**Hand-over after the visit to the state agency for DeafBlind services**

The agency wants a tactile fingerspelling hand: a robotic right hand, standing upright on a table, that spells text in the American manual alphabet to a reader who feels it with their own hand. DeafBlind people have few interpreters and can't use a screen. The agency will tender for libraries and homes, about 100 units a year. It compares whole-life cost, so this is a middle-priced product.

What they need:

- The whole alphabet, including letters that swing or turn the wrist, at one letter a second.
- The feel of an adult hand: palm 75 to 95 mm wide, 170 to 215 mm from the wrist's bend to the middle fingertip.
- A reader's hand resting on the middle of the palm with 10 N, downward or level. The unit must not tip, even on a tablecloth, and can't be bolted down.
- No damage from an accidental push of 50 N down on the palm.
- Readers feel all over it, so it must not pinch skin.
- A stop that can be found by touch and cuts all movement, also when the software hangs.
- Table space of 420 by 400 mm at most, 600 mm high at most, and no more than 4 kg, so that one person can carry it.
- Power from the agency's outside adapter, 12 V and 250 W. No mains inside.
- Dry rooms, about two hours of spelling a day.
- A local technician must be able to change any one finger motor with hand tools, leaving the hand assembled.

On our side: we are a small robotics workshop and assemble by hand. This volume won't pay for moulds, and we can't print rubbery materials.

## Design

**What the letters and the reader ask**

I count the movements first. Each finger has to spread, bend at the knuckle and curl its outer two joints. The thumb has to swing across the palm, rise at its root and curl. That makes fifteen drives. Letters such as P, G and J also need the wrist to flex, tilt and roll, so there are eighteen. The five end joints follow their neighbours at 0.85 of the angle.

The reader's 10 N acts about 50 mm above the flexion axis, which is 0.5 N m there. The hand's own weight adds a little over 0.1. The same push, taken level at 392 mm above the table, tips the unit with 3.9 N m.

**Where fifteen motors can go**

A bus servo of 32 x 15 x 28 mm takes 13.4 cm³, so fifteen take about 200. The palm itself measures only about 200 cm³ outside, before walls, finger roots and spools, so they can't go there. The forearm would shorten the transmission, but would grow thick and put half a kilogram high up. I put them in the base, where the weight steadies the unit, and pull the fingers with 0.8 mm braided cords in PTFE-lined steel coils. The price is friction. Over about one full turn of bends, exp(-0.08 x 6.3) lets 0.6 of the pull through.

**Fingers without hinge pins**

A one-piece soft finger would be simplest, but we can't print one. Pinned hinges leave hard gaps at the back, where the reader's hand lies. I choose sintered PA12 segments joined by polyurethane webs, 13 x 2 mm with 5 mm free, bonded and cross-pinned. With a modulus of 55 MPa a web gives 55 x 8.67 / 5 = 95 N mm a radian. It would sway over at π² x 55 x 8.67 / 25 = 188 N. Two flexors at 53 N and two extensors, held back by their springs and liners, at 25 N load it with some 155 N. That isn't generous, so a web under full pull has to be tested. If it sways, its free length must shrink. Elastic webbing closes the back of each joint.

One flexor bends the knuckle and a second bends both outer joints. I could let the webs alone open the finger, but 10° from straight a web gives only 17 N mm. A driven extensor 3.3 mm behind it adds up to 73, so each flexor has one on the same spool.

The flexor's groove has 8 mm radius and the extensor's 3.5. A servo gives 0.45 N m continuously. With a 10 mm lever, after liner loss and the extensor's drag, 0.32 N m reaches a shut knuckle. The web takes 95 x 1.57 = 149 N mm of that, and the rest holds against the reader.

Flexor and extensor never travel quite alike, so the extensor's liner ends in a plunger on a coil spring of 2.5 N/mm, set to 21 N. The flexor's liner has a barrel adjuster with 6 mm of travel for creep.

Each of the fifteen servos gets a saddle that seats both liners and carries a steel journal at the spool's far end. The cords' pull then closes within the saddle, and the rack below carries little but weight. With three screws out, the saddle lifts off with its spool still strung.

**Wrist and roll**

A hollow nylon link carries two crossed pivots, 24 mm apart, on 4 x 11 x 4 bearings, and the liners pass through it. Two larger servos in the forearm drive it by cord, each giving 0.95 N m continuously. Flexion runs from a 7 mm spool to a 10.5 mm pulley: 0.95 x 1.5 x 0.66 = 0.94 N m, against about 0.63 needed. Tilt gives 0.95 x 23.6/13 x 0.75 = 1.29 N m, against 10 N x 74 mm = 0.74 plus a little for the hand's weight.

Roll could sit at the wrist, but thirty liners would have to twist there in almost no length. I put it below the forearm, where they have slack under a hollow spindle. The bundle measures 15.4 mm over its corners and two servo leads rise beside it, hence a 19 mm bore and bearings that fit a 25 mm shaft. Gears of 20 and 30 teeth give 1.43 N m before their loss. The most the reader's hand asks is about 0.5. Hard stops at 101° protect the liners.

**Keeping it on the table**

The unit weighs 3.8 kg by estimate, or 37.3 N. Feet inside a 200 mm wide base would stand 80 mm off centre at most and resist 3.0 N m, which is too little. So the plywood floor grows four lobes that put the outer feet 155 mm out: 5.8 N m. A steel plate on that floor, 68 x 124 x 3 mm, gives 0.2 kg of the weight. Without it the feet would resist 5.5 N m, and 10 N at the fingertips, 536 mm up, asks 5.4. Lengthways, the outer feet are 111 and 208 mm from the roll axis. For that push the centre of mass must lie 33 to 64 mm toward the servo bay, which is one reason for the long base on that side. My sum puts it at about 45. Suction feet add a reserve on smooth tables only.

**Making it**

At 100 a year, nylon powder printing suits the hand, forearm, spools and saddles. It needs no moulds and no supports under curved walls. It doesn't give good fits or clean narrow bores, so bearing seats are reamed and cord channels drilled, and the channels must run straight. Panels are laser-cut acrylic and the deck is 5052 aluminium. The plate on the floor is laser-cut stainless steel with four tapped holes. Spindle and bearing housing are turned from 6061, since they hold the roll bearings in line. Posts are plain PETG prints.

**Building and servicing**

Fingers are bonded, pinned and strung at the bench, then laid into the palm core and shut in by knuckle bar and cover. Steel plate, rack, boards and roll unit go onto the floor, then the side panels, forearm, wrist and hand. The liners are fed down untwisted. Cords are knotted to their spools with every servo at zero and adjusted until the springs are 19 mm long. The forearm's shells, the bay lid and the base's top close last. The base's top is split, so it comes off with the arm in place.

**Check against the brief**

- Alphabet: to be tested. The joints are there; R, with its crossed fingers, is the one I trust least. Its clearance must be worked out in the model first.
- One letter a second: a knuckle takes 0.3 s for 90° at 300°/s, the outer joints 0.4 s for 95°. Roll runs at 180°/s, so a change of 130° takes 0.72 s and a full 180° takes 1.0 s, with no time left to read. To be tested on letters that turn the palm. For nearly the full turn, two gears of 25 teeth would give 270°/s and 0.95 N m.
- Hand size: met, 85.5 mm for 75 to 95 and 193.5 mm for 170 to 215.
- Reader's 10 N: the wrist holds it. Pressed down, it stays inside the feet, within 60 mm of the roll axis. Sideways tipping is met on the estimated mass, 37.3 N x 155 mm = 5.8 against 3.9 N m, as long as the centre of mass lies within 49 mm of the centreline. Lengthways it waits for the centre of mass to be measured. The same push at the fingertips asks 5.4 N m, which leaves the centre of mass only 11 mm to either side. That has still to be tried on a cloth, before release or any reader's trial.
- 50 N push: upright and 10 mm off the axis, it asks 0.5 N m of tilt and is held. At the palm's edge it asks 2.7 N m, with the hand bent forward up to 4, and the wrist gives way once its torque limit and the liners' friction are overcome. What cords, palm core and link bear by then must be worked out, and the end of travel is to be tested.
- No pinching: met at the fingers' backs, missed on their palm side. The gaps at the wrist and between spreading fingers are to be tested. The notches keep more than 1 mm when shut and their rims are rounded, but at a servo's full limit 0.5 N m at 11.5 mm would squeeze a fingertip with 43 N. So the current limit of a closing finger follows its angle, just above what webs and cords ask, and rises only once the finger is in place. A reader's hand can then hold a closing finger back, which the tests of the letters must cover. The squeeze that is left must be measured before release or any reader's trial. To end the miss, the notches need a soft cover, which isn't in the model yet.
- Stop: met for the drives. A raised, latching button or the watchdog opens the relay that feeds all motors. The webs may still open a bent finger, and a bent wrist may sink; to be tested. If they move, those drives need brakes.
- Table space and height: met, 372 x 358 mm over the screw heads for 420 x 400, and 536 mm for 600. A hand rolled sideways and bent right over reaches some 45 mm past the base's near end.
- Mass: not shown. 3.8 kg by estimate is too close to 4, so it must be weighed before release. If it is over, the steel plate can be thinner. The pieces come to 3.5 kg with the steel plate, and liners, wires and the boards' parts add about 0.3.
- Power: met. All servos at their limits draw 14.5 A, or 174 W of the 250, plus some 9 W for the logic. No mains comes in.
- Two hours a day: to be tested, above all cord creep and liner wear where the bundle twists. Dry rooms ask for no seals.
- Motor change: met, with tops and bay lid off and three screws out.
- Cost: not costed; price and upkeep must be worked out before the tender. Eighteen servos and much hand stringing will lead it.

One more open point: a raised finger yields to about 1.4 N at its tip, since the extensors sit so close to the webs. That is gentle, but readers must say whether it still reads clearly. If not, the extensors must move farther behind the webs.

design.py (build123d, millimetres) builds the pieces and their assembly, and ends with product, the parts list, where each made piece names the folder of its shop programs. Its other words: bodies: what moves as one, the first standing still; joins: how the copies of a body hold; joints: a tree, each at 0 in the pose drawn; flexible: thin and springy; couples: gears, screws, belts and cables; cables: drawn only; order: each copy with the way it comes from, and how far; show: about six seconds of the product at work; slings: cloth or cord fast to two bodies; carries: the load of its use; yearly: how many are made in a year; spec: the ratings, loads, sizes and flows of such a product; drives: what moves each axis; tools: tool points with their payload. Part 1 of 4:

FILE: design.py
"""Tatum T1: a tendon-driven right hand that fingerspells for a DeafBlind reader. It stands signing F."""

import math
from functools import cache

from build123d import *


# ---------------------------------------------------------------- heights above the table
FOOT_H, FLOOR_T, PANEL_T, FLOOR_HOLE = 10, 5, 3, 3.6
FLOOR = FOOT_H + FLOOR_T
TOP = FLOOR + 87  # the base's top
COLLAR_H, COLLAR_SEAM = 65, 48
FLEX = TOP + 240  # the wrist's flexion axis: hand, wrist and forearm are measured from it
TILT, NECK_SEAM = -24, -53
ARM_FOOT = TOP + COLLAR_H - FLEX

# ---------------------------------------------------------------- cords and small holes
# Cords are braided polyethylene. Liners are close-wound stainless coils with a PTFE lining, which don't shorten under the cords' pull;
# in the hand and the wrist their ends are bonded into their seats
CORD_D, WRIST_CORD_D, LINER_D, WRIST_LINER_D = 0.8, 0.9, 2, 3
CHANNEL_D, LINER_PLAY, LINER_SEAT, STOP_FLOOR_T, KNOT_D = 1.6, 0.3, 5, 1.5, 2.6
STOP_HOLE, SEAT_DEPTH = {LINER_D: 1.2, WRIST_LINER_D: 1.4}, {LINER_D: LINER_SEAT, WRIST_LINER_D: 4}
# Every pair of cords has a barrel adjuster, M4, between two thin nuts: 6 mm of travel
ADJUSTER_HEAD, ADJUSTER_L, ADJUSTER_OUT, THIN_NUT, NUT_WALL = (6, 6), 12, 1.5, (7, 2), 2
PILOT_22, CLEAR_22, HEAD_22 = 1.7, 2.4, 4.8  # for tapping screws 2.2
PILOT_29, CLEAR_29 = 2.3, 3.2  # for tapping screws 2.9
CLEAR_M3, CLEAR_M4, INSERT_M4, WASHER_M4 = 3.4, 4.5, 5, (4.3, 9, 0.8)

# ---------------------------------------------------------------- digits
# A segment's frame: z along it, y = 0 in the middle of the webs, the palm side toward -y.
WEB_T, WEB_L, WEB_W = 2, 5, 13  # 95 N mm a radian; a web would sway over at 188 N, and all its cords at their limits put 155 on it
TONGUE_L, BOND_LINE, WEB_PIN_D, WEB_PIN_L, WEB_PIN_AT = 8, 0.1, 2, 8, 4
DIGIT_W, DIGIT_BACK, DIGIT_DEPTH, BACK_R, LAND, NOTCH_R, MOUTH_R = 16, 5.5, 11.5, 2, 2, 1, 0.5
# The back is closed and soft: elastic webbing lies flush in it across each joint, bonded by its last 4 mm and always taut
SKIN_T, SKIN_W, SKIN_BED = 0.5, 14, 8.5
BED_Y = DIGIT_BACK - SKIN_T
# Under the webbing, lips hold the extensors off the web. They stay 2.5 apart when the joint is straight, and 5 at the sides
LIP, LIP_HALF, LIP_CHAMFER = 1.25, 5.6, 0.4
FRONT, FIRST_X, OUTER_X = -8, -1.5, 3  # the flexors: of the first joint, and of the two outer ones
KNUCKLE_MOUTH = -6.5  # as far from the web's middle as the root's mouth is, so that the flexor keeps its lever up to the stop
BEHIND, BACK_X = 3.3, 3.6  # each digit's two extensors
BYPASS = -4.3  # the outer flexor crosses the first joint close to its web
ANCHOR_L, ANCHOR_BORE, ANCHOR_SEAT, BACK_SEAT, ANCHOR_AT = 4.5, 5, -6.8, 3.2, 0.53
WELL_RUN, TIP_WELL_RUN = 2.5, 1.5  # the wells on the palm side are oval, and run out toward the tip
# piece: length, slope of its lower and its upper notch face, depth at its lower and its upper end
SEGMENTS = {
    "Proximal phalanx": (35, 56, 54, 11.5, 11.5),
    "Little proximal phalanx": (27, 56, 54, 11, 11),
    "Middle phalanx": (23, 47, 46, 11.5, 11.5),
    "Little middle phalanx": (19, 49, 48, 11, 11),
    "Thumb metacarpal": (37, 43, 43, 18, 14.5),
    "Thumb phalanx": (25, 45, 45, 12, 12),
}
TWIST = {"Thumb metacarpal": 45}  # it turns the thumb's pad toward the fingers, so that the outer joints curl across the palm
# piece: length, slope of its notch face, depth
TIPS = {"Fingertip": (22, 34, 12), "Thumb tip": (27, 33, 12)}
# part of the length, of the width and of the depth, and how far the back has come in
TIP_ROWS = [(-0.12, 1, 1, 0), (0.15, 1, 1, 0), (0.4, 1, 1, 0), (0.6, 0.94, 0.93, 0.3), (0.77, 0.8, 0.79, 1.1), (0.9, 0.58, 0.58, 2.5), (0.97, 0.35, 0.39, 4), (1, 0.14, 0.24, 5.6)]
TIP_BORE, TIP_SEAT, TIP_ANCHOR_AT = 7, -6, 0.66
TIP_CORE, CORNER_SEAT, CORNER_ANGLE, CORNER_AT, CORNER_SPOT = -2.8, 8.4, 40, 0.68, 6
ROOT_DROP, ROOT_SLOPE, ROOT_FAN, TRUNNION_D, TRUNNION_L, TRUNNION_BORE, RUN = 19, 40, 35, 4, 2.8, 4.4, 0.3
SPREAD_Y, SPREAD_R, SPREAD_STOP, SPREAD_KNOT = -0.5, 7.4, 6.5, 4
WEB_Y = 15.5
END_RATIO = 0.85  # one cord bends two like webs; the end joint's notch gives it the shorter lever
# finger: x and z of its knuckle, lean toward the thumb, bends of its knuckle and its middle joint
FINGERS = {
    "little": (-42.5, 91, -3, (0, 22)),
    "ring": (-21.5, 98, 0, (0, 22)),
    "middle": (-0.5, 101, 0, (0, 26)),
    "index": (20.5, 99, -1, (32, 64)),
}
THUMB_AXIS, OPPOSED, THUMB_BENDS = (17, 3), 60, (54, 26)
CARRIER_R, CARRIER_Z, CARRIER_REACH, CARRIER_WEB, CARRIER_SLOPE = 7, (15, 40.5), 13.5, 20.5, 40
DRUM_R, DRUM_Z = 6.5, 35
THUMB_PIN_D, THUMB_PIN_L, THUMB_BORE, THUMB_LUG_R, THUMB_LUG_T = 3, 36, 3.1, 6, 5
PIN_LEVER = (THUMB_PIN_D + CORD_D) / 2  # the thumb's flexors and extensors turn round its pin

# ---------------------------------------------------------------- palm
# z, left, right, front at the left, in the hollow and at the right, back
PALM_ROWS = [
    (9.5, -32, 31, -14.5, -14.5, -12.5, 15.5),
    (23, -41, 31.5, -16.5, -15.5, -14, 17),
    (37, -47.5, 32, -17, -15.5, -14, 19),
    (51, -52, 31.5, -15, -13.5, -12.5, 21.5),
    (65, -53.5, 32, -11.5, -11, -11, 23.5),
    (79, -53, 32.5, -7, -8.5, -9.5, 24),
    (92, -51, 32, -2.5, -3, -4, 24),
]
PALM_CORNERS, PALM_WALL = (3, 8, 5.5), 2.2  # radii: front left, front right, back
PALM_CREST = [(-56, 74), (-47, 79.5), (-30, 84.5), (-8, 89), (22, 89.5), (35, 87.5)]
PALM_SEAM = [(0, 0), (0, 45), (7, 72), (7, 100)]  # y, z
PALM_FOOT, PALM_FLOOR, FLOOR_FRONT, SEAM_GAP = PALM_ROWS[0][0], 14.5, -11, 0.3
RECESS_X, RECESS_BACK, RECESS_ROOF = 3, 13.5, [(8, 47), (20, 50), (40, 57)]
BAR_Y, STOP_DROP, STOP_H = (0.5, 3.7), 9.5, LINER_SEAT + STOP_FLOOR_T
STOP_AIM, STOP_LEAN = 0.07, 1.2  # the fingers' liner seats point at the wrist's window
BAR_SCREWS = [(-32, 62), (-11.5, 68), (9.5, 68)]
COVER_SCREWS, COVER_SEAT, COVER_POST = [(-48, 70), (28, 80), (-42, 37), (28, 57)], -3.6, -2
SIDE_SCREW_AT, SIDE_TAB, LEDGE_BOSS = (-33.5, -3.5, 14.5), (-31.8, 11), ((25, -9), 5.5, 2)
BUNDLE_X, BUNDLE_PITCH = -10, 2.1
TIE_AT, TIE_W, SADDLE = (BUNDLE_X - 2.5, 11.5, 30), 2.5, (9, 6)  # a cable tie holds the liners to a saddle on the back wall
# The thumb's six cords in the recess's wall, from front to back of the bundle: y of the liner's seat, y of the exit off the pin, its height
THUMB_EXITS = {
    "front turn": (2.5, -0.5, DRUM_Z),
    "outer flexor": (2.2, PIN_LEVER, CARRIER_WEB - BYPASS),
    "back turn": (8, DRUM_R, DRUM_Z),
    "first flexor": (8, PIN_LEVER, CARRIER_WEB - FRONT),
    "outer extensor": (5.3, PIN_LEVER, 21),
    "first extensor": (8.8, 4.7, 21.5),
}
THUMB_SEAT_X = -2.5
THUMB_STOPS = {cord: ((THUMB_SEAT_X, y, z - RECESS_X + THUMB_SEAT_X), (RECESS_X, THUMB_AXIS[1] + v, z)) for cord, (y, v, z) in THUMB_EXITS.items()}

# ---------------------------------------------------------------- wrist
BEARING_694, SEAT_GRIP = (4, 11, 4), 0.05
SPACER_D, SPACER_L, SHOULDER_D, INSERT_L = 8, 3.5, 9, 5
EAR_X, EAR_R, LUG_X = (16, 21.5), 8.5, (22, 29)
PULLEY_R, PULLEY_W, PULLEY_GROOVE = 11, 7, 1.6
GROOVE_END, FLEX_KNOTS = 6.5, {-1: (-2, -7.6), 1: (-2, -1.8)}  # where each flexion cord leaves the pulley, and comes up inside the palm
WASHER_WELL_D, WASHER_SEAT = 5.2, PALM_FLOOR - 1
# z, half width, half depth, corner radius
LINK_ROWS = [(TILT, 24.3, 11, 7.5), (-17, 25.3, 10.5, 6.5), (-9, 28.3, 9.5, 4.5), (0, 29, 8.5, 4)]
LINK_FOOT, LINK_BORE, LINK_FACE, LINK_BRIDGE = -38, 7, 9, 9
TILT_R, TILT_ANCHOR = 23.6, 7  # the cord's radius on the link, its screw's angle above level
LOBE_R, LOBE_TIP, LOBE_Y = 8.5, 13, (9.5, 16.5)
# half of the flat, half width, half depth, fullness
NECK_TOP, NECK_FOOT, ARM_FULL = (10, 26.4, 16.5, 0), (12.5, 27.3, 17.4, 0), (33, 42, 46, 1)
NECK_RIM = [(8.5, -25), (22, -32), (30, -33)]
NECK_FLOOR, NECK_SCREW, NECK_OPENING, TILT_STOP_X = (-64, -58), (14, 7), (20, 18), 19.5

# ---------------------------------------------------------------- forearm
SHOULDER, SHELL_WALL = (-50, -106), 2.4
SHELL_SCREWS, SHELL_SCREW_Y = [(-61, 25), (-114, 39), (-160, 39)], 4.5  # z, and x of the face that they pull on
MOUNT_PCD, MOUNT_OPENING, FRAME_T, PLATE_T, RIB_W, RIB_T = 75, 40, 6, 7, 16, 7
ARM_SERVO_X, ARM_SERVO_Y, ARM_SERVO_Z, SHELF_Z = -2, 22, -128, (-106, -100)
WRIST_SPOOL_R, WRIST_SPOOL_T, WRIST_RIM, WRIST_GROOVES, WRIST_STOP = 13, 7, 14.5, (2.1, 4.9), 9
FLEX_SPOOL_R, FLEX_RIM, FLEX_SPOOL_Z, BRACKET_T, BRACKET_R, BRACKET_SCREWS = 7, 12, (-2.5, 9.5), 4, 7, (20, 26.5)
SHELF_END = 23

# ---------------------------------------------------------------- servos, each drawn from the underside of its ears, on its shaft
# length, width, below the ears, above them, ear span, ear thickness, shaft off centre, horn's underside, its diameter, its thickness
MINI = (32, 15, 20, 8, 43, 2, 7, 12, 15, 2.5)
STANDARD = (40, 20, 27, 9, 54, 2.5, 10, 11.5, 20, 3.5)
MINI_HOLES = [(MINI[6] + s * 19, 0) for s in (-1, 1)]  # 38 apart
STANDARD_HOLES = [(STANDARD[6] + s * 24, t * 5) for s in (-1, 1) for t in (-1, 1)]  # on 48 x 10
HORN_ARM_W, SHAFT_THREAD = 7, 7.5  # a horn with two arms is held by an M3 screw in the shaft
STANDARD_HORN_HOLES = [(7, 0), (0, 7), (-7, 0), (0, -7)]
HORN_BOSS_D, CLAMP_RECESS = 6, 0.5
MINI_TOP, STANDARD_TOP = MINI[7] + MINI[9], STANDARD[7] + STANDARD[9]
# That screw also clamps a steel spacer on the spool, which runs in a reamed bore: the cords pull between two bearings
JOURNAL_D, JOURNAL_L, JOURNAL_SUNK, JOURNAL_BORE = 6, 6, 1.5, 6.1

# ---------------------------------------------------------------- roll axis
COLLAR_D, COLLAR_WALL, HUB_D, HUB_PLAY, COLLAR_PCD = 90, 3, 84, 0.5, 78
COLLAR_WINDOW = (20, 41, TOP + 3, TOP + 33)
COLLAR_CHAMFER, COLLAR_HOLE, COLLAR_FLARE = 0.8, (1.5, -70, TOP + 42), TOP + 56.5  # the hole: its size, angle and height
RING_SCREW_Z, RING_SCREWS, RING_SPOT = TOP + 60, [30 + 60 * k for k in range(6)], 6
BEARING_6805 = (25, 37, 7)
DECK_Z, DECK_T, DECK_X, DECK_W, DECK_HOLE = FLOOR + 70, 3, (-59, 46), 150, 33
UNDER_W = 112  # of the deck's round tail and the lid's waist, which lie under the top's opening
DECK_TOP = DECK_Z + DECK_T
HOUSING_D, HOUSING_FLANGE, HOUSING_L, HOUSING_LIP, HOUSING_PCD = 43, (56, 6), 44, 3, 49
BEARING_TOP = DECK_TOP + HOUSING_L - HOUSING_LIP
SPINDLE_FOOT, SPINDLE_BORE, SPINDLE_SHOULDER, SPINDLE_FLANGE, SPINDLE_PILOT, SPINDLE_PCD = FLOOR + 50, 19, (28, 5), (44, 6), (26, 3), 35
SPINDLE_SLIDE, SPINDLE_GRIP = BEARING_6805[0] - 0.02, 8  # only the upper bearing's seat is tight
HUB_FOOT = BEARING_TOP + SPINDLE_SHOULDER[1] + SPINDLE_FLANGE[1]
MODULE, PINION_TEETH, GEAR_TEETH, BACKLASH, GEAR_Z, GEAR_T = 1.5, 20, 30, 0.3, FLOOR + 58, 9.5
GEAR_HUB_D, GEAR_BORE, GEAR_SCREW_Z, BORE_CHAMFER = 36, 25.05, FLOOR + 54, 1
ROLL_LUG, ROLL_STOP_X, ROLL_STOP_Y = (26, 8), (-22, -9), (18.5, 26)  # they meet at 101 degrees each way
ROLL_SERVO = (-MODULE * (PINION_TEETH + GEAR_TEETH) / 2, 0, GEAR_Z - STANDARD_TOP)
CRADLE_SCREWS = [(x, y) for x in (-54, -70) for y in (-22, 22)]
# Dowels in the deck, the servo's snug window and the pinion's reamed bore hold the gears' centres to 0.3; the teeth have room for 0.4.
DOWEL_D, DOWEL_L, DOWEL_SLIP, DOWEL_GRIP, ROLL_SERVO_PLAY, PINION_BORE = 3, 8, 3.05, {"metal": 2.98, "nylon": 2.95}, 0.2, HORN_BOSS_D + 0.05
HOUSING_DOWELS, CRADLE_DOWELS = [(s * HOUSING_PCD / 2, 0) for s in (-1, 1)], [(-62, y) for _, y in CRADLE_SCREWS[:2]]
DECK_POSTS = [(x, y) for x in (-45, 38) for y in (-68, 68)]
LID_X, LID_POSTS = (DECK_X[1] + 0.5, 182), [(x, y) for x in (54, 172) for y in (-68, 68)]

# ---------------------------------------------------------------- servo rack
# A spool's heights are from the top of its horn. The lower cord sets the joint's place; a spring keeps the upper one taut.
SPOOL_R, EXTENSOR_R, EVEN_R = 8, 3.5, 4.5
SPOOL_RIMS, SPOOL_Z, SPOOL_STEP, SPOOL_GROOVES, GROOVE_W, GUARD_GAP = (9.4, 6), (-2, 14.5), 4.5, (2.5, 11), 2, 0.5
RACK_X, RACK_W, RACK_Z, RACK_T = (42, 227), 125, FLOOR + 23, 5
STATION_X, STATION_PITCH, STATION_Y = 54, 23, 48
RACK_LEG_D, RACK_LEGS = 7, [(STATION_X + STATION_PITCH * k, y) for k in (0.5, 3.5, 6.5) for y in (-40, 40)]
AISLE_WINDOWS, AISLE_WINDOW = [(92, 0), (177, 0)], (79, 35, 6)
# A saddle stands on its servo's ears; x points along the servo, to the aisle.
SADDLE_HALF, SADDLE_BASE, SADDLE_FOOT, SADDLE_FLOAT, SADDLE_SHOULDER, TOWER_D = 11.2, (9.6, 9.8), 2.5, 0.3, 1.3, 17
ADJUSTER_AT, SPRING_AT, SPRING_SKEW, SPRING_SPIGOT = (18, 6.5), 8.5, 8, 2
# The spring gives 2.5 N a mm: 21 N with the digit straight, 38 N at its stop, 7 mm on. The spool pays an extensor out faster than the joints take it,
# so the spring eases as the webs take over: to 15 N at a shut knuckle and 9 N in a fist. A flexed wrist, or a cord that creeps by 1 mm, makes 3 N.
SPRING_WIRE, SPRING_D, SPRING_COILS, SPRING_FREE, SPRING_FITTED, SPRING_TRAVEL = 1, 9, 8, 27.5, 19, 7
SPRING_BORE, PLUNGER_HEAD = SPRING_D - 2 * SPRING_WIRE, 1.5
SPIGOT_D = SPRING_BORE - 0.3  # it only centres the end coil: the taut cord runs through spring and plunger, and clamps them between saddle and liner

# ---------------------------------------------------------------- base
BASE_X, BASE_W, TOP_SEAM = (-135, 232), 200, 110
OPENING_X, OPENING_W = (-107, 170), 96
POST, POST_SCREWS = 12, ((12, 68), (20, 60))  # heights on the post, for the long and the end panels
WALL_H = TOP - PANEL_T - FLOOR
POST_X = (BASE_X[0] + PANEL_T + POST / 2, BASE_X[1] - PANEL_T - POST / 2)
POST_Y = BASE_W / 2 - PANEL_T - POST / 2
BLOCK_L, BLOCK_H, BLOCK_SCREW = 32, 18, 10
FASCIA_X, FASCIA_Z = (-62, 94), (FLOOR + 28, FLOOR + 78)
EDGE_POST_X = (-66, 172)
BUTTON_D, BUTTON_Z, BUTTON_X = 19, FLOOR + 53, [-44 + 30 * k for k in range(5)]
BACK_Z, JACK_X, JACK_D, ROCKER_X, ROCKER_CUT = FLOOR + 47, -22, 20, -95, (19.2, 12.9)
CUP_D, STUD_L, LOBE_W, LOBE_BLEND, STANCE = 40, 10, 48, 20, 310
OUTER_FEET = [(x, s * STANCE / 2) for x in (BASE_X[0] + LOBE_W / 2, BASE_X[1] - LOBE_W / 2) for s in (-1, 1)]
MIDDLE_FEET = [(46, -88), (46, 88)]
FLOOR_VENT, FLOOR_VENTS = (60, 8), [(70 + 14 * k, 0) for k in range(8)]  # under the digit servos' aisle
BALLAST_X, BALLAST_W, BALLAST_T, BALLAST_SCREWS = (-26, 42), 124, 3, [(x, y) for x in (-16, 32) for y in (-52, 52)]
BOARD_T, STANDOFF_H, BOARD_INSET = 1.6, 10, 4
BOARD_Z = FLOOR + STANDOFF_H
# piece: centre, size
BOARDS = {"Power board": ((-88, 45), (74, 72)), "Control board": ((-90, -52), (70, 54)), "Driver board": ((111, 80), (104, 32))}
# the middle of each plug on its board
PLUGS = {
    "Power board": {"supply": (30, -14), "digits": (30, 10), "roll": (6, 30), "tilt": (-6, 30), "flexion": (-18, 30), "control": (-32, -14), "stop": (-24.5, -14), "switch": (25.5, -29)},
    "Control board": {"power": (-6, 22), "driver": (14, 22), **{f"button {k + 1}": (-14 + 11 * k, -22) for k in range(4)}},
    "Driver board": {"supply": (-45, 0), "control": (-26, 12), **{f"servo {k + 1}": (-26 + 9.2 * ((k + 1) // 2), 12 if k % 2 else -12) for k in range(15)}},
}

CUT = Mode.SUBTRACT
X, Y, Z = Vector(1, 0, 0), Vector(0, 1, 0), Vector(0, 0, 1)


def tan(degrees):
    return math.tan(math.radians(degrees))


def polar(r, degrees):
    return r * math.cos(math.radians(degrees)), r * math.sin(math.radians(degrees))


def bolt_circle(pcd, start=45):
    return [polar(pcd / 2, start + 90 * k) for k in range(4)]


def rod(a, b, d):
    """A cylinder from a to b: a boss when added, a hole when cut."""
    a, b = Vector(a), Vector(b)
    return Solid.make_cylinder(d / 2, (b - a).length, Plane(a, z_dir=b - a))


def block(xs, ys, zs):
    """A box between two values of each of x, y and z."""
    low, high = Vector(min(xs), min(ys), min(zs)), Vector(max(xs), max(ys), max(zs))
    return Solid.make_box(*(high - low), Plane(low))


def prism_y(face, y0, y1):
    """A face drawn on Plane.XZ, from y0 to y1."""
    return Solid.extrude(face.moved(Pos(0, y0, 0)), Y * (y1 - y0))


def facing(at, way):
    """The place of a screw whose head bears at a point and looks that way."""
    return Plane(at, z_dir=way).location


def at(place, point=(0, 0, 0)):
    return (place * Pos(*point)).position


def along(place, way=Z):
    return at(place, way) - place.position


def lead_in(at, way, d, size=0.4):
    """The chamfer at the mouth of a bore that opens that way."""
    return Solid.make_cone(d / 2 - 0.2, d / 2 + size, size + 0.2, Plane(Vector(at) - Vector(way) * (size + 0.2), z_dir=way))


def corner_holes(size):
    return [(s * (size[0] / 2 - BOARD_INSET), t * (size[1] / 2 - BOARD_INSET)) for s in (-1, 1) for t in (-1, 1)]


# ================================================================ digits
def digit_section(z, depth, width=DIGIT_W, back=DIGIT_BACK):
    """Flat at the back, round on the palm side."""
    w, thick = width / 2, depth + back
    small, large = min(BACK_R, 0.36 * w, 0.2 * thick), min(0.94 * w, 0.6 * thick)
    return rounded_outline(z, -w, w, -depth, back, large, large, small)


def rounded_outline(z, x0, x1, front, back, left_r, right_r, back_r):
    """Four sides and four round corners. front is one y, or three from left to right for a hollow side."""
    left, hollow, right = front if isinstance(front, tuple) else (front, None, front)
    corners = [(x0 + left_r, left + left_r, left_r, 180), (x1 - right_r, right + right_r, right_r, 270), (x1 - back_r, back - back_r, back_r, 0), (x0 + back_r, back - back_r, back_r, 90)]
    arcs = [[Vector(x, y, z) + Vector(polar(r, start + turn)) for turn in (0, 45, 90)] for x, y, r, start in corners]
    edges = []
    for k, arc in enumerate(arcs):
        a, b = arc[2], arcs[(k + 1) % 4][0]
        side = Edge.make_spline([a, Vector((a.X + b.X) / 2, hollow, z), b], [X, X]) if k == 0 and hollow is not None else Edge.make_line(a, b)
        edges += [Edge.make_three_point_arc(*arc), side]
    return Wire(edges)


SLOT = WEB_T / 2 + BOND_LINE


def notch(slope):
    """What a joint takes from the end of a segment that stands on z = 0: the notch in front, the web's room up to the lip, and the webbing's bed."""
    reach, back = 22, DIGIT_BACK + 3
    corners = [(back, SKIN_BED), (BED_Y, SKIN_BED), (BED_Y, LIP_CHAMFER - LIP), (BED_Y - LIP_CHAMFER, -LIP), (SLOT, -LIP), (SLOT, 0), (-LAND, 0), (-reach, on_notch(-reach, slope)), (-reach, -WEB_L), (back, -WEB_L)]
    across = Solid.extrude(Face(Wire.make_polygon([(-DIGIT_W, y, h) for y, h in corners])), X * 2 * DIGIT_W)
    flank = [(LIP_HALF, -WEB_L), (LIP_HALF, -LIP), (SKIN_W / 2, 0), (DIGIT_W, 0), (DIGIT_W, -WEB_L)]
    return across.fuse(*[Solid.extrude(Face(Wire.make_polygon([(s * x, 0, h) for x, h in flank])), Y * back) for s in (-1, 1)]).clean()


def on_notch(y, slope):
    """How far a notch face has receded at y."""
    return (-y - LAND) * tan(slope)


def socket():
    """The slot that a web's end is bonded into, in a segment that stands on z = 0."""
    wide, deep = WEB_W / 2 + BOND_LINE, TONGUE_L + BOND_LINE
    half = [(wide + 0.3, 0), (wide, 0.5), (wide, deep)]
    return Solid.extrude(Face(Wire.make_polygon([(x, -SLOT, h) for x, h in half + [(-x, h) for x, h in reversed(half)]])), Y * 2 * SLOT)


OVER = Rot(0, 180, 0)  # from a segment's lower end to an upper one
WEB_PIN = facing((0, BED_Y, WEB_PIN_AT), Y)  # a spring pin, under the webbing


def pin_bore(end):
    """From the back through a web's end."""
    return at(end * WEB_PIN), at(end * WEB_PIN, (0, 0, -WEB_PIN_L - 0.5)), WEB_PIN_D


def web_blank():
    """The flat web, about its middle."""
    with BuildSketch() as blank:
        Rectangle(WEB_W, WEB_L + 2 * TONGUE_L)
        chamfer(vertices(), 1)
        with GridLocations(0, WEB_L + 2 * WEB_PIN_AT, 1, 2):
            Circle(WEB_PIN_D / 2, mode=CUT)
    return blank.sketch.faces()[0]


def across_web(bend):
    """From the end of one segment to the start of the next."""
    if not bend:
        return Pos(0, 0, WEB_L)
    r = WEB_L / math.radians(bend)
    return Pos(0, -r, 0) * Rot(bend, 0, 0) * Pos(0, r, 0)


def web_hinge(bend):
    """How far beyond a segment's end the joint's axis lies."""
    return WEB_L / math.radians(bend) * tan(bend / 2) if bend else WEB_L / 2


@cache
def make_flexure(bend):
    tongue = web_blank().moved(Pos(0, -WEB_L / 2)) & block((-WEB_W, WEB_W), (0, TONGUE_L), (-1, 1))
    with BuildPart() as web:
        with BuildSketch():
            Rectangle(WEB_W, WEB_T)
        if bend:
            revolve(axis=Axis((0, -WEB_L / math.radians(bend), 0), X), revolution_arc=bend)
        else:
            extrude(amount=WEB_L)
        for end in (OVER, across_web(bend)):
            with BuildSketch(Plane(end * Plane.XZ.location)):
                add(tongue.faces()[0])
            extrude(amount=WEB_T / 2, both=True)
    return web.part


def make_skin(bend):
    with BuildPart() as skin:
        for end in (OVER, across_web(bend)):
            add(block((-SKIN_W / 2, SKIN_W / 2), (BED_Y, DIGIT_BACK), (0, SKIN_BED - 0.1)).moved(end))
        with BuildSketch(), Locations((0, BED_Y + SKIN_T / 2)):
            Rectangle(SKIN_W, SKIN_T)
        if bend:
            revolve(axis=Axis((0, -WEB_L / math.radians(bend), 0), X), revolution_arc=bend)
        else:
            extrude(amount=WEB_L)
    return skin.part


def with_end_joint(bends):
    return *bends, round(bends[1] * END_RATIO)


def is_first(name):
    return name.endswith(("roximal phalanx", "metacarpal"))


def segment_end(name):
    """Where the next web starts."""
    return Pos(0, 0, SEGMENTS[name][0]) * Rot(0, 0, TWIST.get(name, 0))


def twist_at(name, z):
    """A twisted segment runs straight under its webbing, and turns between."""
    t = min(max((z - SKIN_BED / 2) / (SEGMENTS[name][0] - SKIN_BED), 0), 1)
    return TWIST.get(name, 0) * t**3 * (10 - 15 * t + 6 * t * t)


def anchor_level(name):
    """The cross section that holds a first segment's two screws."""
    z = SEGMENTS[name][0] * ANCHOR_AT
    return Pos(0, 0, z) * Rot(0, 0, twist_at(name, z))


def anchors(name):
    """The screws that a segment's cords end under: the flexor's first."""
    if name in TIPS:
        length = TIPS[name][0]
        ways = [Vector(polar(1, 90 + s * CORNER_ANGLE)) for s in (-1, 1)]
        return [facing((0, TIP_SEAT, length * TIP_ANCHOR_AT), -Y)] + [facing(Vector(0, TIP_CORE, length * CORNER_AT) + way * CORNER_SEAT, way) for way in ways]
    return [anchor_level(name) * facing((FIRST_X, y, 0), way) for y, way in ((ANCHOR_SEAT, -Y), (BACK_SEAT, Y))] if is_first(name) else []


def cord_ways(name):
    """The straight channel of each cord in a segment, from its lower mouth to its upper one or to its screw."""
    if name in TIPS:
        length, slope, _ = TIPS[name]
        return {
            "outer flexor": [(OUTER_X, FRONT, on_notch(FRONT, slope)), (OUTER_X / 2, FRONT, length * TIP_ANCHOR_AT - 2)],
            "outer extensor": [(BACK_X, BEHIND, -LIP), (BACK_X + 1.7, BEHIND + 0.3, length * CORNER_AT - 1.5)],
        }
    _, lower, upper, *_ = SEGMENTS[name]
    end, y = segment_end(name), BYPASS if is_first(name) else FRONT
    ways = {
        "outer flexor": [(OUTER_X, y, on_notch(y, lower)), at(end, (OUTER_X, FRONT, -on_notch(FRONT, upper)))],
        "outer extensor": [(BACK_X, BEHIND, -LIP), at(end, (BACK_X, BEHIND, LIP))],
    }
    if is_first(name):
        mouth = FRONT if name in TWIST else KNUCKLE_MOUTH
        ways["first flexor"] = [(FIRST_X, mouth, on_notch(mouth, lower)), at(anchor_level(name), (FIRST_X, FRONT, 0))]
        ways["first extensor"] = [(-BACK_X, BEHIND, -LIP), at(anchor_level(name), (FIRST_X - 1.2, BEHIND + 0.3, 0))]
    return ways


def cord_bores(ways):
    return [(Vector(a), Vector(b), CHANNEL_D) for a, b in ways.values()]


def pin_bores(name):
    return [pin_bore(Location())] + ([] if name in TIPS else [pin_bore(segment_end(name) * OVER)])


def bored(a, b, d, before=3, after=3):
    """A straight bore that runs on past its two ends."""
    way = (Vector(b) - Vector(a)).normalized()
    return rod(Vector(a) - way * before, Vector(b) + way * after, d)


def channels(ways, blind=()):
    """The cords' bores; those that end at a screw stop there, and each mouth in a lip is chamfered."""
    cutters = []
    for cord, (a, b, d) in zip(ways, cord_bores(ways)):
        cutters.append(bored(a, b, d, after=0 if cord in blind else 3))
        cutters += [] if "flexor" in cord else [lead_in(mouth, (mouth - other).normalized(), d, 0.25) for mouth, other in [(a, b), (b, a)][: 1 if cord in blind else 2]]
    return cutters


def notch_face(part, end, slope):
    way = along(end, (0, -tan(slope), -1)).normalized()
    return part.faces().filter_by(lambda face: face.geom_type == GeomType.PLANE and face.normal_at().dot(way) > 0.999).sort_by(SortBy.AREA)[-1]


def notch_rim(part, end, slope):
    """The edges of a notch face that a finger can touch."""
    return [edge for edge in notch_face(part, end, slope).outer_wire().edges() if (edge.center() - end.position).dot(along(end, -Y)) > LAND + 0.01]


def notch_mouths(part, end, slope):
    return [edge for wire in notch_face(part, end, slope).inner_wires() for edge in wire.edges()]


def anchor_hole(place, bore, depth=ANCHOR_L + 0.6, pilot=PILOT_22):
    """The well for an anchor screw's head, and its pilot hole."""
    return [rod((0, 0, 0), (0, 0, 12), bore).moved(place), rod((0, 0, 0), (0, 0, -depth), pilot).moved(place)]


def oval_well(place, bore, run):
    """A screw's well on the palm side, drawn out toward the tip."""
    x, y, z = place.position
    with BuildSketch(Plane.XZ) as oval:
        SlotCenterPoint((x, z + run / 2), (x, z), bore)
    return [prism_y(oval.sketch.faces()[0], y - 12, y), anchor_hole(place, bore)[1]]


@cache
def make_segment(name):
    length, lower, upper, low_depth, high_depth = SEGMENTS[name]
    ends, ways = [(Location(), lower), (segment_end(name) * OVER, upper)], cord_ways(name)
    first = {cord: way for cord, way in ways.items() if cord.startswith("first")}
    with BuildPart() as segment:
        if name in TWIST:
            rows = [(-LIP - 0.1 + (length + 2 * LIP + 0.2) * k / 12, low_depth + (high_depth - low_depth) * k / 12) for k in range(13)]
            add(Solid.make_loft([digit_section(z, depth).rotate(Axis.Z, twist_at(name, z)) for z, depth in rows]))
        else:
            add(Solid.extrude(Face(digit_section(-LIP, low_depth)), Z * (length + 2 * LIP)))
        add([notch(slope).moved(end) for end, slope in ends], mode=CUT)
        fillet([edge for end, slope in ends for edge in notch_rim(segment.part, end, slope)], NOTCH_R)
        add(channels({cord: way for cord, way in ways.items() if cord not in first}), mode=CUT)
        fillet([edge for end, slope in ends for edge in notch_mouths(segment.part, end, slope)], MOUTH_R)
        add([socket().moved(end) for end, _ in ends] + [bored(*bore, after=0) for bore in pin_bores(name)], mode=CUT)
        wells = [oval_well(place, ANCHOR_BORE, WELL_RUN) if k == 0 and name not in TWIST else anchor_hole(place, ANCHOR_BORE) for k, place in enumerate(anchors(name))]
        for cutter in channels(first, blind=first) + [cutter for well in wells for cutter in well]:
            add(cutter, mode=CUT)
    return segment.part


@cache
def make_tip(name):
    length, slope, depth = TIPS[name]
    (pad, *corners), ways = anchors(name), cord_ways(name)
    with BuildPart() as tip:
        add(Solid.make_loft([digit_section(length * z, depth * d, DIGIT_W * w, DIGIT_BACK - b) for z, w, d, b in TIP_ROWS]))
        add(notch(slope), mode=CUT)
        fillet(notch_rim(tip.part, Location(), slope), NOTCH_R)
        add(channels(ways, blind=ways), mode=CUT)
        fillet(notch_mouths(tip.part, Location(), slope), MOUTH_R)
        add([socket(), *[bored(*bore, after=0) for bore in pin_bores(name)]], mode=CUT)
        add(oval_well(pad, TIP_BORE, TIP_WELL_RUN), mode=CUT)
        for corner in corners:
            add(anchor_hole(corner, CORNER_SPOT), mode=CUT)
    return tip.part


ROOT_TOP = ROOT_DROP - WEB_L / 2
ROOT_END = Pos(0, 0, ROOT_TOP) * OVER
ROOT_WAYS = {  # each from an eye on the spread axis, so that spreading draws no cord
    "first flexor": [(0, FRONT, 0), (FIRST_X, FRONT, ROOT_TOP - on_notch(FRONT, ROOT_SLOPE))],
    "outer flexor": [(0, BYPASS, 0), (OUTER_X, BYPASS, ROOT_TOP - on_notch(BYPASS, ROOT_SLOPE))],
    "first extensor": [(0, BEHIND, 0), (-BACK_X, BEHIND, ROOT_TOP + LIP)],
    "outer extensor": [(0, BEHIND, 0), (BACK_X, BEHIND, ROOT_TOP + LIP)],
}


@cache
def make_finger_root():
    """Rocks on its trunnions to spread the finger; its origin is on that axis."""
    r, eye = DIGIT_W / 2, CHANNEL_D / 2 + 0.1
    with BuildPart() as root:
        add(Solid.extrude(Face(digit_section(0, DIGIT_DEPTH)), Z * (ROOT_TOP + LIP)))
        with BuildSketch(Plane.XY):
            add(Face(digit_section(0, DIGIT_DEPTH)))
            with Locations((-r, 0)):
                Rectangle(2 * r, 4 * r, mode=CUT)
        revolve(axis=Axis.Y, revolution_arc=180)
        add(notch(ROOT_SLOPE).moved(ROOT_END), mode=CUT)
        fillet(notch_rim(root.part, ROOT_END, ROOT_SLOPE), NOTCH_R)
        add(rod((0, -DIGIT_DEPTH + 2, 0), (0, -DIGIT_DEPTH, 0), TRUNNION_D + 3))
        add(rod((0, -DIGIT_DEPTH - TRUNNION_L, 0), (0, DIGIT_BACK + TRUNNION_L, 0), TRUNNION_D))
        chamfer([root.edges().sort_by(Axis.Y)[k] for k in (0, -1)], 0.4)
        # the groove of the two spread cords; each passes through the cross hole, and is knotted in the far well
        with BuildSketch(Plane.XZ.offset(-SPREAD_Y)):
            Rectangle(3 * r, 2 * r, align=(Align.CENTER, Align.MAX))
            Rectangle(3 * r, SPREAD_KNOT, align=(Align.CENTER, Align.MIN))
            with Locations((0, SPREAD_KNOT)):
                SlotCenterToCenter(2 * SPREAD_KNOT, 2 * SPREAD_R - CORD_D - 0.2, rotation=90, mode=CUT)
        extrude(amount=0.6, both=True, mode=CUT)
        add([rod((s * (r - 3), SPREAD_Y, SPREAD_KNOT), (s * 2 * r, SPREAD_Y, SPREAD_KNOT), KNOT_D) for s in (-1, 1)], mode=CUT)
        add(rod((-r, SPREAD_Y, SPREAD_KNOT), (r, SPREAD_Y, SPREAD_KNOT), CHANNEL_D), mode=CUT)
        for y in (FRONT, BYPASS, BEHIND):  # the fans under the eyes
            with BuildSketch(Plane.XZ.offset(-y)):
                Trapezoid(2 * (eye + (r + 1) * tan(ROOT_FAN)), r + 1, 90 - ROOT_FAN, align=(Align.CENTER, Align.MAX))
            extrude(amount=eye, both=True, mode=CUT)
        for a, b, d in cord_bores(ROOT_WAYS):
            add(bored(a, b, d, before=0.5), mode=CUT)
        fillet(notch_mouths(root.part, ROOT_END, ROOT_SLOPE), MOUTH_R)
        add([socket().moved(ROOT_END), bored(*pin_bore(ROOT_END), after=0)], mode=CUT)
    return root.part


CARRIER_END = Plane((CARRIER_REACH, 0, CARRIER_WEB), x_dir=-Y, z_dir=X).location
CARRIER_WAYS = {  # each from the pin's flank
    "first flexor": [(0, PIN_LEVER, CARRIER_WEB - FRONT), at(CARRIER_END, (FIRST_X, FRONT, -on_notch(FRONT, CARRIER_SLOPE)))],
    "outer flexor": [(*polar(PIN_LEVER, 68), CARRIER_WEB - BYPASS), at(CARRIER_END, (OUTER_X, BYPASS, -on_notch(BYPASS, CARRIER_SLOPE)))],
    "first extensor": [(0, PIN_LEVER, CARRIER_WEB - BEHIND), at(CARRIER_END, (-BACK_X, BEHIND, LIP))],
    "outer extensor": [(*polar(PIN_LEVER, 68), CARRIER_WEB - BEHIND + 0.8), at(CARRIER_END, (BACK_X + 0.8, BEHIND, LIP))],
}
DRUM_ANCHOR = facing((*polar(CARRIER_R - 0.3, -90), DRUM_Z - 3.2), -Y)


@cache
def make_thumb_carrier():
    """Turns on the thumb's pin; x points out along the thumb."""
    (low, high), w, end = CARRIER_Z, DIGIT_W / 2, CARRIER_END * OVER
    with BuildPart() as carrier:
        with BuildSketch(Plane.XY.offset(low)):
            Polygon((1, -6), (5, -w), (CARRIER_REACH + LIP, -w), (CARRIER_REACH + LIP, w), (5, w), (1, 6), align=None)
        extrude(amount=high - low)
        add(notch(CARRIER_SLOPE).moved(end), mode=CUT)
        add(rod((0, 0, low), (0, 0, high), 2 * CARRIER_R))
        add(block((-w, w), (BED_Y, DIGIT_BACK), (0, SKIN_BED)).moved(end), mode=CUT)
        with BuildSketch(Plane.XY.offset(DRUM_Z)):  # groove of the opposition cords
            Circle(2 * CARRIER_R)
            Circle(DRUM_R - CORD_D / 2 - 0.1, mode=CUT)
        extrude(amount=0.7, both=True, mode=CUT)
        add(anchor_hole(DRUM_ANCHOR, HEAD_22, CARRIER_R), mode=CUT)
        add([socket().moved(end), bored(*pin_bore(end), after=0)], mode=CUT)
        for a, b, d in cord_bores(CARRIER_WAYS):
            add([bored(a, b, d, before=1), lead_in(b, (b - a).normalized(), d, 0.25)], mode=CUT)
        # the slots that lay the pin bare: one for each flexor, and a taller one that the extensors slope down into
        slots = [(PIN_LEVER + 1, CARRIER_WEB - y - 0.9, CARRIER_WEB - y + 0.9) for y in (FRONT, BYPASS)] + [(PIN_LEVER + 2, CARRIER_WEB - BEHIND - 0.9, CARRIER_WEB)]
        add([block((-2 * CARRIER_R, 0.7), (-2 * CARRIER_R, side), heights) for side, *heights in slots], mode=CUT)
        add(rod((0, 0, low), (0, 0, high), THUMB_BORE), mode=CUT)
        add([lead_in((0, 0, low), -Z, THUMB_BORE), lead_in((0, 0, high), Z, THUMB_BORE)], mode=CUT)
    return carrier.part


# ================================================================ palm
PIVOTS = {name: (x, z - ROOT_DROP) for name, (x, z, *_) in FINGERS.items()}
ROOT_Y = (WEB_Y - DIGIT_DEPTH - RUN, WEB_Y + DIGIT_BACK + RUN)
FINGER_STOPS = {  # a finger's six cords in its stop block, from front to back
    "first flexor": (0, FRONT),
    "outer flexor": (0, BYPASS),
    "left spread": (-SPREAD_STOP, SPREAD_Y),
    "right spread": (SPREAD_STOP, SPREAD_Y),
    "first extensor": (-1.7, BEHIND),
    "outer extensor": (1.7, BEHIND),
}


def finger_stops(name):
    """Liner seat and cord exit of each of a finger's cords."""
    x, z = PIVOTS[name]
    aim = Vector((BUNDLE_X - x) * STOP_AIM, -STOP_LEAN, -STOP_H)
    return {cord: (out + aim, out) for cord, (u, v) in FINGER_STOPS.items() for out in [Vector(x + u, WEB_Y + v, z - STOP_DROP)]}


@cache
def palm_loft(inset):
    left_r, right_r, back_r = (r - inset for r in PALM_CORNERS)
    rows = []
    for k, (z, x0, x1, left, hollow, right, back) in enumerate(PALM_ROWS):
        lean = 1.15 if k < 3 else 1  # the slanted side needs more, for the same wall
        rows.append(rounded_outline(z, x0 + inset * lean, x1 - inset, (left + inset, hollow + inset, right + inset), back - inset, left_r, right_r, back_r))
    return Solid.make_loft(rows)


def above_crest():
    """All that lies over the palm's top edge, with a scallop in front of each finger for it to fold into."""
    with BuildPart() as sky:
        with BuildSketch(Plane.XZ):
            with BuildLine():
                Spline(*PALM_CREST)
                Polyline(PALM_CREST[-1], (PALM_CREST[-1][0], 110), (PALM_CREST[0][0], 110), PALM_CREST[0])
            make_face()
        extrude(amount=40, both=True)
        add([rod((x, -30, z - 6), (x, ROOT_Y[0] + 1, z - 6), 18) for x, z, *_ in FINGERS.values()])
    return sky.part


def recess(grown=0):
    """The thumb's recess in the palm's lower corner."""
    x, roof = RECESS_X - grown, [(u - grown / 3, v + grown) for u, v in RECESS_ROOF]
    low = PALM_FLOOR - grown
    with BuildSketch(Plane.XZ) as outline:
        with BuildLine():
            Spline((x, 40), *roof, tangents=((0, 1), (1, 0.35)))
            Polyline(roof[-1], (roof[-1][0], low), (x, low), (x, 40))
        make_face()
    return prism_y(outline.sketch.faces()[0], -30, RECESS_BACK + grown)


def cover_side(gap):
    """All that lies on the cover's side of the seam."""
    with BuildPart() as side:
        with BuildSketch(Plane.YZ):
            Polygon(*[(y + gap, z) for y, z in PALM_SEAM], (-40, 100), (-40, 0), align=None)
        extrude(amount=70, both=True)
        add(block((SIDE_TAB[0], 70), (FLOOR_FRONT + gap, 10), (-1, PALM_FLOOR + SEAM_GAP - gap)), mode=CUT)
        add(block((-70, 70), (FLOOR_FRONT + gap, 10), (-1, SIDE_TAB[1] + SEAM_GAP - gap)), mode=CUT)
        add(block((RECESS_X - SEAM_GAP + gap, 70), (-50, 10), (-1, PALM_FLOOR + SEAM_GAP - gap)), mode=CUT)
    return side.part


@cache
def palm_shell():
    with BuildPart() as room:
        add(palm_loft(PALM_WALL))
        add([block((-70, 70), (-40, 40), (0, PALM_FLOOR)), recess(PALM_WALL)], mode=CUT)
    with BuildPart() as shell:
        add(palm_loft(0))
        add(room.part, mode=CUT)
        add(recess(), mode=CUT)
        add(above_crest(), mode=CUT)
        for name, side in (("little", -1), ("index", 1)):  # the outer roots swing out over the side walls
            x, z = PIVOTS[name]
            add(block((x, x + side * 20), ROOT_Y, (z - 1, 110)), mode=CUT)
    return shell.part


def liner_stop(seat, out, liner=LINER_D):
    """The liner's blind seat with its lead-in, and the cord's hole beyond it."""
    seat, out, deep = Vector(seat), Vector(out), SEAT_DEPTH[liner]
    way = (out - seat).normalized()
    floor = seat + way * (deep + STOP_FLOOR_T)
    cutters = [rod(seat - way * 2, seat + way * deep, liner + LINER_PLAY), lead_in(seat, -way, liner + LINER_PLAY, 0.3), rod(seat, floor + way * 1.5, STOP_HOLE[liner])]
    return cutters + ([rod(floor, out + way * 1.5, KNOT_D)] if (out - floor).dot(way) > 3 else [bored(floor, out + way, STOP_HOLE[liner], 0, 0.5)])


def slant_stop(seat, out):
    """The same, in a wall that the liner meets aslant: a wider run-in leads to the seat."""
    way, bore, hole, run_in = Vector(out) - Vector(seat), LINER_D + LINER_PLAY, STOP_HOLE[LINER_D], -4.5
    end = way.length + STOP_FLOOR_T
    return turned([(0, run_in), (bore + 0.5, run_in), (bore + 0.5, -0.3), (bore, 0), (bore, LINER_SEAT), (hole, LINER_SEAT), (hole, end), (0, end)]).moved(facing(seat, way))


def bearing_seat(at, way, through):
    """A seat for a 694 bearing in a face that looks that way, with a shoulder for its outer ring."""
    at, way = Vector(at), Vector(way)
    return [rod(at, at - way * BEARING_694[2], BEARING_694[1] - SEAT_GRIP), rod(at, at - way * through, SHOULDER_D), lead_in(at, way, BEARING_694[1], 0.3)]


SIDE_SCREW = facing(SIDE_SCREW_AT, -X)
LOCK_SCREW_L = 13
LOCK_SCREW = facing((THUMB_AXIS[0], THUMB_AXIS[1] - THUMB_PIN_D / 2 - LOCK_SCREW_L, (PALM_FOOT + PALM_FLOOR) / 2), -Y)

@cache
def make_palm_core():
    with BuildPart() as inside:  # what stands on the back wall
        add([block((x - 11, x + 11), (BAR_Y[1], 30), (z - STOP_DROP - STOP_H, z - STOP_DROP)) for x, z in PIVOTS.values()])
        add([rod((x, ROOT_Y[1], z), (x, 30, z), TRUNNION_D + 6) for x, z in PIVOTS.values()])
        add([rod((x, BAR_Y[1], z), (x, 30, z), 6) for x, z in BAR_SCREWS])
        add(block((THUMB_SEAT_X, RECESS_X - 1), (BAR_Y[0], 30), (PALM_FLOOR - 1, 39)))
        x, y, z = TIE_AT
        add(block((x - SADDLE[0] / 2, x + SADDLE[0] / 2), (y, 30), (z - SADDLE[1] / 2, z + SADDLE[1] / 2)))
        add(block((x - SADDLE[0], x + SADDLE[0] / 2 + 1), (y + 1.5, y + 3.2), (z - TIE_W / 2 - 0.3, z + TIE_W / 2 + 0.3)), mode=CUT)
        add(palm_loft(PALM_WALL / 2), mode=Mode.INTERSECT)
        add(block((-70, -48), (0, PALM_SEAM[-1][0] + SEAM_GAP), (40, 80)), mode=CUT)  # clear of the cover's side walls
        add(block((29, 70), (0, PALM_SEAM[-1][0] + SEAM_GAP), (40, 80)), mode=CUT)
    with BuildPart() as posts:  # for the cover's two lower screws
        for x, z in COVER_SCREWS[2:]:
            add(rod((x, COVER_POST, z), (x, 9, z), 5.4))
            add(block((x, x + math.copysign(8, x)), (4.5, 9), (z - 2, z + 2)))
        add(palm_loft(PALM_WALL / 3), mode=Mode.INTERSECT)
    with BuildPart() as core:
        add(palm_shell())
        add(cover_side(SEAM_GAP), mode=CUT)
        add(inside.part)
        add(posts.part)
        add(rod((SIDE_TAB[0], *SIDE_SCREW_AT[1:]), (SIDE_TAB[0] + 7, *SIDE_SCREW_AT[1:]), 5.4))
        add(rod(SIDE_SCREW_AT, at(SIDE_SCREW, (0, 0, -7.2)), PILOT_22), mode=CUT)
        (x, y), d, high = LEDGE_BOSS
        add(rod((x, y, PALM_FOOT - high), (x, y, PALM_FOOT), d))
        # lugs and pulley of the wrist's flexion
        for side in (-1, 1):
            with BuildSketch(Plane.YZ.offset(side * sum(LUG_X) / 2)):
                Circle(EAR_R)
                Polygon((-EAR_R, 0), polar(EAR_R, -20), (12, PALM_FOOT + 0.5), (-EAR_R, PALM_FOOT + 0.5), align=None)
            extrude(amount=(LUG_X[1] - LUG_X[0]) / 2, both=True)
        add([cutter for side in (-1, 1) for cutter in bearing_seat((side * LUG_X[1], 0, 0), X * side, LUG_X[1] - LUG_X[0])], mode=CUT)
        with BuildSketch(Plane.YZ):
            Circle(PULLEY_R)
            with Locations((0, PALM_FOOT - 2.5)):
                Rectangle(16, 6)
        extrude(amount=PULLEY_W / 2, both=True)
        for side in (-1, 1):
            with BuildSketch(Plane.YZ.offset(side * PULLEY_GROOVE)):
                Circle(PULLEY_R + 3)
                Circle(PULLEY_R - 1, mode=CUT)
                with Locations((0, PALM_FOOT + 10)):
                    Rectangle(40, 20, mode=CUT)
            extrude(amount=0.7, both=True, mode=CUT)
            x, y = FLEX_KNOTS[side]  # the cord is knotted on a washer that lies in the floor
            add(bored((side * PULLEY_GROOVE, side * GROOVE_END, PALM_FOOT - 0.5), (x, y, WASHER_SEAT), STOP_HOLE[WRIST_LINER_D], 1.2, 1.2), mode=CUT)
            add(rod((x, y, WASHER_SEAT), (x, y, PALM_FLOOR + 4), WASHER_WELL_D), mode=CUT)
        # the liners' way through the floor
        with BuildSketch(Plane.XY.offset(PALM_FOOT)):
            with Locations((BUNDLE_X - 1.5, 1.5)):
                RectangleRounded(15, 19, 2)
        extrude(amount=PALM_FLOOR - PALM_FOOT + 0.1, mode=CUT)
        # the thumb's lug, pin and lock screw
        tx, ty = THUMB_AXIS
        lug = CARRIER_Z[1] + 0.5
        with BuildSketch(Plane.XY.offset(lug)):
            with Locations(THUMB_AXIS):
                Circle(THUMB_LUG_R)
                Rectangle(2 * THUMB_LUG_R, RECESS_BACK + 1 - ty, align=(Align.CENTER, Align.MIN))
        extrude(amount=THUMB_LUG_T)
        add(rod((tx, ty, PALM_FOOT), (tx, ty, lug + THUMB_LUG_T), THUMB_BORE), mode=CUT)
        add(lead_in((tx, ty, PALM_FOOT), -Z, THUMB_BORE), mode=CUT)
        add(anchor_hole(LOCK_SCREW * Pos(0, 0, -0.6), 6, LOCK_SCREW_L), mode=CUT)  # the screw meets the pin before its head seats
        # the roots' room and back bearings, the liners' stops, and pilot holes
        add([rod((x, ROOT_Y[0], z), (x, ROOT_Y[1], z), DIGIT_W + 2 * RUN) for x, z in PIVOTS.values()], mode=CUT)
        add([cutter for x, z in PIVOTS.values() for cutter in (rod((x, ROOT_Y[1], z), (x, 30, z), TRUNNION_BORE), lead_in((x, ROOT_Y[1], z), -Y, TRUNNION_BORE))], mode=CUT)
        add([cutter for name in FINGERS for stop in finger_stops(name).values() for cutter in liner_stop(*stop)], mode=CUT)
        for stop in THUMB_STOPS.values():
            add(slant_stop(*stop), mode=CUT)
        add([rod((x, BAR_Y[1], z), (x, BAR_Y[1] + 8, z), PILOT_22) for x, z in BAR_SCREWS] + [rod((x, COVER_POST, z), (x, COVER_POST + 6.5, z), PILOT_22) for x, z in COVER_SCREWS[2:]], mode=CUT)
    return core.part


@cache
def make_knuckle_bar():
    """Holds the roots' front trunnions, and closes the palm's top behind the cover."""
    with BuildPart() as bar:
        with BuildSketch(Plane.XZ.offset(-BAR_Y[1])):
            Polygon((-56, 58), (-28, 58), (-16, 64), (36, 64), (36, 100), (-56, 100), align=None)
        extrude(amount=BAR_Y[1] - BAR_Y[0])
        add([rod((x, COVER_POST, z), (x, BAR_Y[1], z), 5.4) for x, z in COVER_SCREWS[:2]])
        add(palm_loft(PALM_WALL + SEAM_GAP), mode=Mode.INTERSECT)
        add(above_crest(), mode=CUT)
        for x, z in PIVOTS.values():
            add([rod((x, -5, z), (x, 5, z), TRUNNION_BORE), lead_in((x, BAR_Y[1], z), Y, TRUNNION_BORE)], mode=CUT)
        add([rod((x, -5, z), (x, 5, z), CLEAR_22) for x, z in BAR_SCREWS], mode=CUT)
        add([rod((x, -5, z), (x, 5, z), PILOT_22) for x, z in COVER_SCREWS[:2]], mode=CUT)
    return bar.part


@cache
def make_palm_cover():
    with BuildPart() as bosses:
        add([rod((x, -30, z), (x, COVER_POST, z), HEAD_22 + 2.6) for x, z in COVER_SCREWS])
        add(rod((SIDE_TAB[0], *SIDE_SCREW_AT[1:]), at(SIDE_SCREW, (0, 0, 8)), HEAD_22 + 1.6))
        add(palm_loft(PALM_WALL / 2), mode=Mode.INTERSECT)
    with BuildPart() as cover:
        add(palm_shell())
        add(cover_side(0), mode=Mode.INTERSECT)
        add(bosses.part)
        for x, z in COVER_SCREWS:  # the screws' wells open to the sides
            with BuildSketch(Plane.XZ.offset(-COVER_SEAT)):
                SlotCenterPoint((x + math.copysign(5, x), z), (x, z), HEAD_22)
            extrude(amount=20, mode=CUT)
            add(rod((x, COVER_SEAT, z), (x, COVER_POST, z), CLEAR_22), mode=CUT)
        add([rod((x, COVER_POST, z), (x, 10, z), 5.4 + 2 * SEAM_GAP) for x, z in COVER_SCREWS[2:]], mode=CUT)
        add(anchor_hole(SIDE_SCREW, HEAD_22, 3, CLEAR_22), mode=CUT)
    return cover.part


# ================================================================ wrist
TILT_AXIS = Axis((0, 0, TILT), Y)
TILT_ANCHORS = [facing(Vector(0, 0, TILT) + way * (LINK_ROWS[0][1] - 0.2), way) for s in (-1, 1) for c, h in [polar(1, TILT_ANCHOR)] for way in [Vector(s * c, 0, h)]]
# liner seat and cord exit of each flexion cord, in the link's bridge and aimed at the pulley's rim
FLEX_STOPS = {s: (Vector(s * 2, -s * 1.4, TILT - LINK_BRIDGE / 2), Vector(s * PULLEY_GROOVE, s * 2.6, TILT + LINK_BRIDGE / 2)) for s in (-1, 1)}


def link_section(z, w, d, r):
    return rounded_outline(z, -w, w, -d, d, r, r, r)


def link_bowl(grown):
    """The link's lower half, round about the tilt axis."""
    z, w, d, r = LINK_ROWS[0]
    half = Face(link_section(z, w + grown, d + grown, r + grown)) & block((0, 50), (-50, 50), (z - 1, z + 1))
    return Solid.revolve(half.faces()[0], 180, TILT_AXIS)


@cache
def make_wrist_link():
    with BuildPart() as link:
        add(Solid.make_loft([link_section(*row) for row in LINK_ROWS]))
        add(link_bowl(0))
        split(bisect_by=Plane.XY.offset(LINK_FOOT), keep=Keep.TOP)
        with BuildSketch(Plane.XY):  # the liners' way
            RectangleRounded(2 * EAR_X[0], 2 * LINK_BORE, 2)
        extrude(amount=LINK_FOOT, mode=CUT)
        with Locations((0, 0, TILT)):
            Box(LINK_BRIDGE, 2 * LINK_BORE + 2, LINK_BRIDGE)
        for side in (-1, 1):
            add(rod((side * EAR_X[0], 0, 0), (side * EAR_X[1], 0, 0), 2 * EAR_R - 0.4))
            add(rod((side * EAR_X[1], 0, 0), (side * 40, 0, 0), 2 * EAR_R + 1.2), mode=CUT)
            add(block((side * EAR_X[1], side * 40), (-20, 20), (-7.5, 20)), mode=CUT)
            with BuildSketch(Plane.XZ.offset(-side * (LINK_FACE + 5))):  # the pocket that the neck's lobe swings in
                with Locations((0, TILT)):
                    Circle(LOBE_TIP + 0.6)
                    Rectangle(2 * LOBE_TIP + 1.2, 20, align=(Align.CENTER, Align.MAX))
                    Rectangle(2 * LOBE_R + 2, 60, mode=Mode.INTERSECT)
            extrude(amount=5, both=True, mode=CUT)
            add(rod((side * EAR_X[0], 0, 0), (side * EAR_X[1], 0, 0), INSERT_M4), mode=CUT)
            add(rod((0, side * (LINK_FACE - INSERT_L - 0.5), TILT), (0, side * LINK_FACE, TILT), INSERT_M4), mode=CUT)
        add(block((-PULLEY_W / 2 - 0.5, PULLEY_W / 2 + 0.5), (-20, 20), (-PULLEY_R - 1, 1)), mode=CUT)
        for stop in FLEX_STOPS.values():
            add(liner_stop(*stop, WRIST_LINER_D), mode=CUT)
        with BuildSketch(Plane.XZ):  # groove of the tilt cords
            with Locations((0, TILT)):
                Rectangle(60, 20, align=(Align.CENTER, Align.MAX))
                Circle(TILT_R - WRIST_CORD_D / 2 - 0.1, mode=CUT)
        extrude(amount=0.7, both=True, mode=CUT)
        for place in TILT_ANCHORS:
            add(anchor_hole(place, 6.5, 7.2, PILOT_29), mode=CUT)
    return link.part


def arm_section(z, flat, width, depth, full):
    """Flat in front and behind, convex at the sides; nearly an ellipse when full is 0, nearly square at 1."""
    a, b, c = 0.63 + 0.2 * full, 0.13 - 0.085 * full, 0.48 + 0.17 * full
    quarter = [(flat, depth), (flat + a * (width - flat), depth * (1 - b)), (width, c * depth), (width, 0)]
    edges = []
    for s in (1, -1):
        edges += [Edge.make_line((-s * flat, -s * depth, z), (s * flat, -s * depth, z))]
        edges += [Edge.make_bezier(*[(s * x, -s * y, z) for x, y in quarter]), Edge.make_bezier(*[(s * x, s * y, z) for x, y in reversed(quarter)])]
    return Wire(edges)


def arm_row(z, inset=0):
    """The forearm's section at z, or that section less a wall."""
    t = min(max((z - SHOULDER[0]) / (SHOULDER[1] - SHOULDER[0]), 0), 1)
    flat, width, depth, full = (a + (b - a) * t * t * (3 - 2 * t) for a, b in zip(NECK_FOOT, ARM_FULL))
    slope = 6 * t * (1 - t) / (SHOULDER[0] - SHOULDER[1])
    across, deep = (inset * math.hypot(1, slope * (ARM_FULL[k] - NECK_FOOT[k])) for k in (1, 2))
    return z, flat - 0.5 * deep, width - across, depth - deep, full
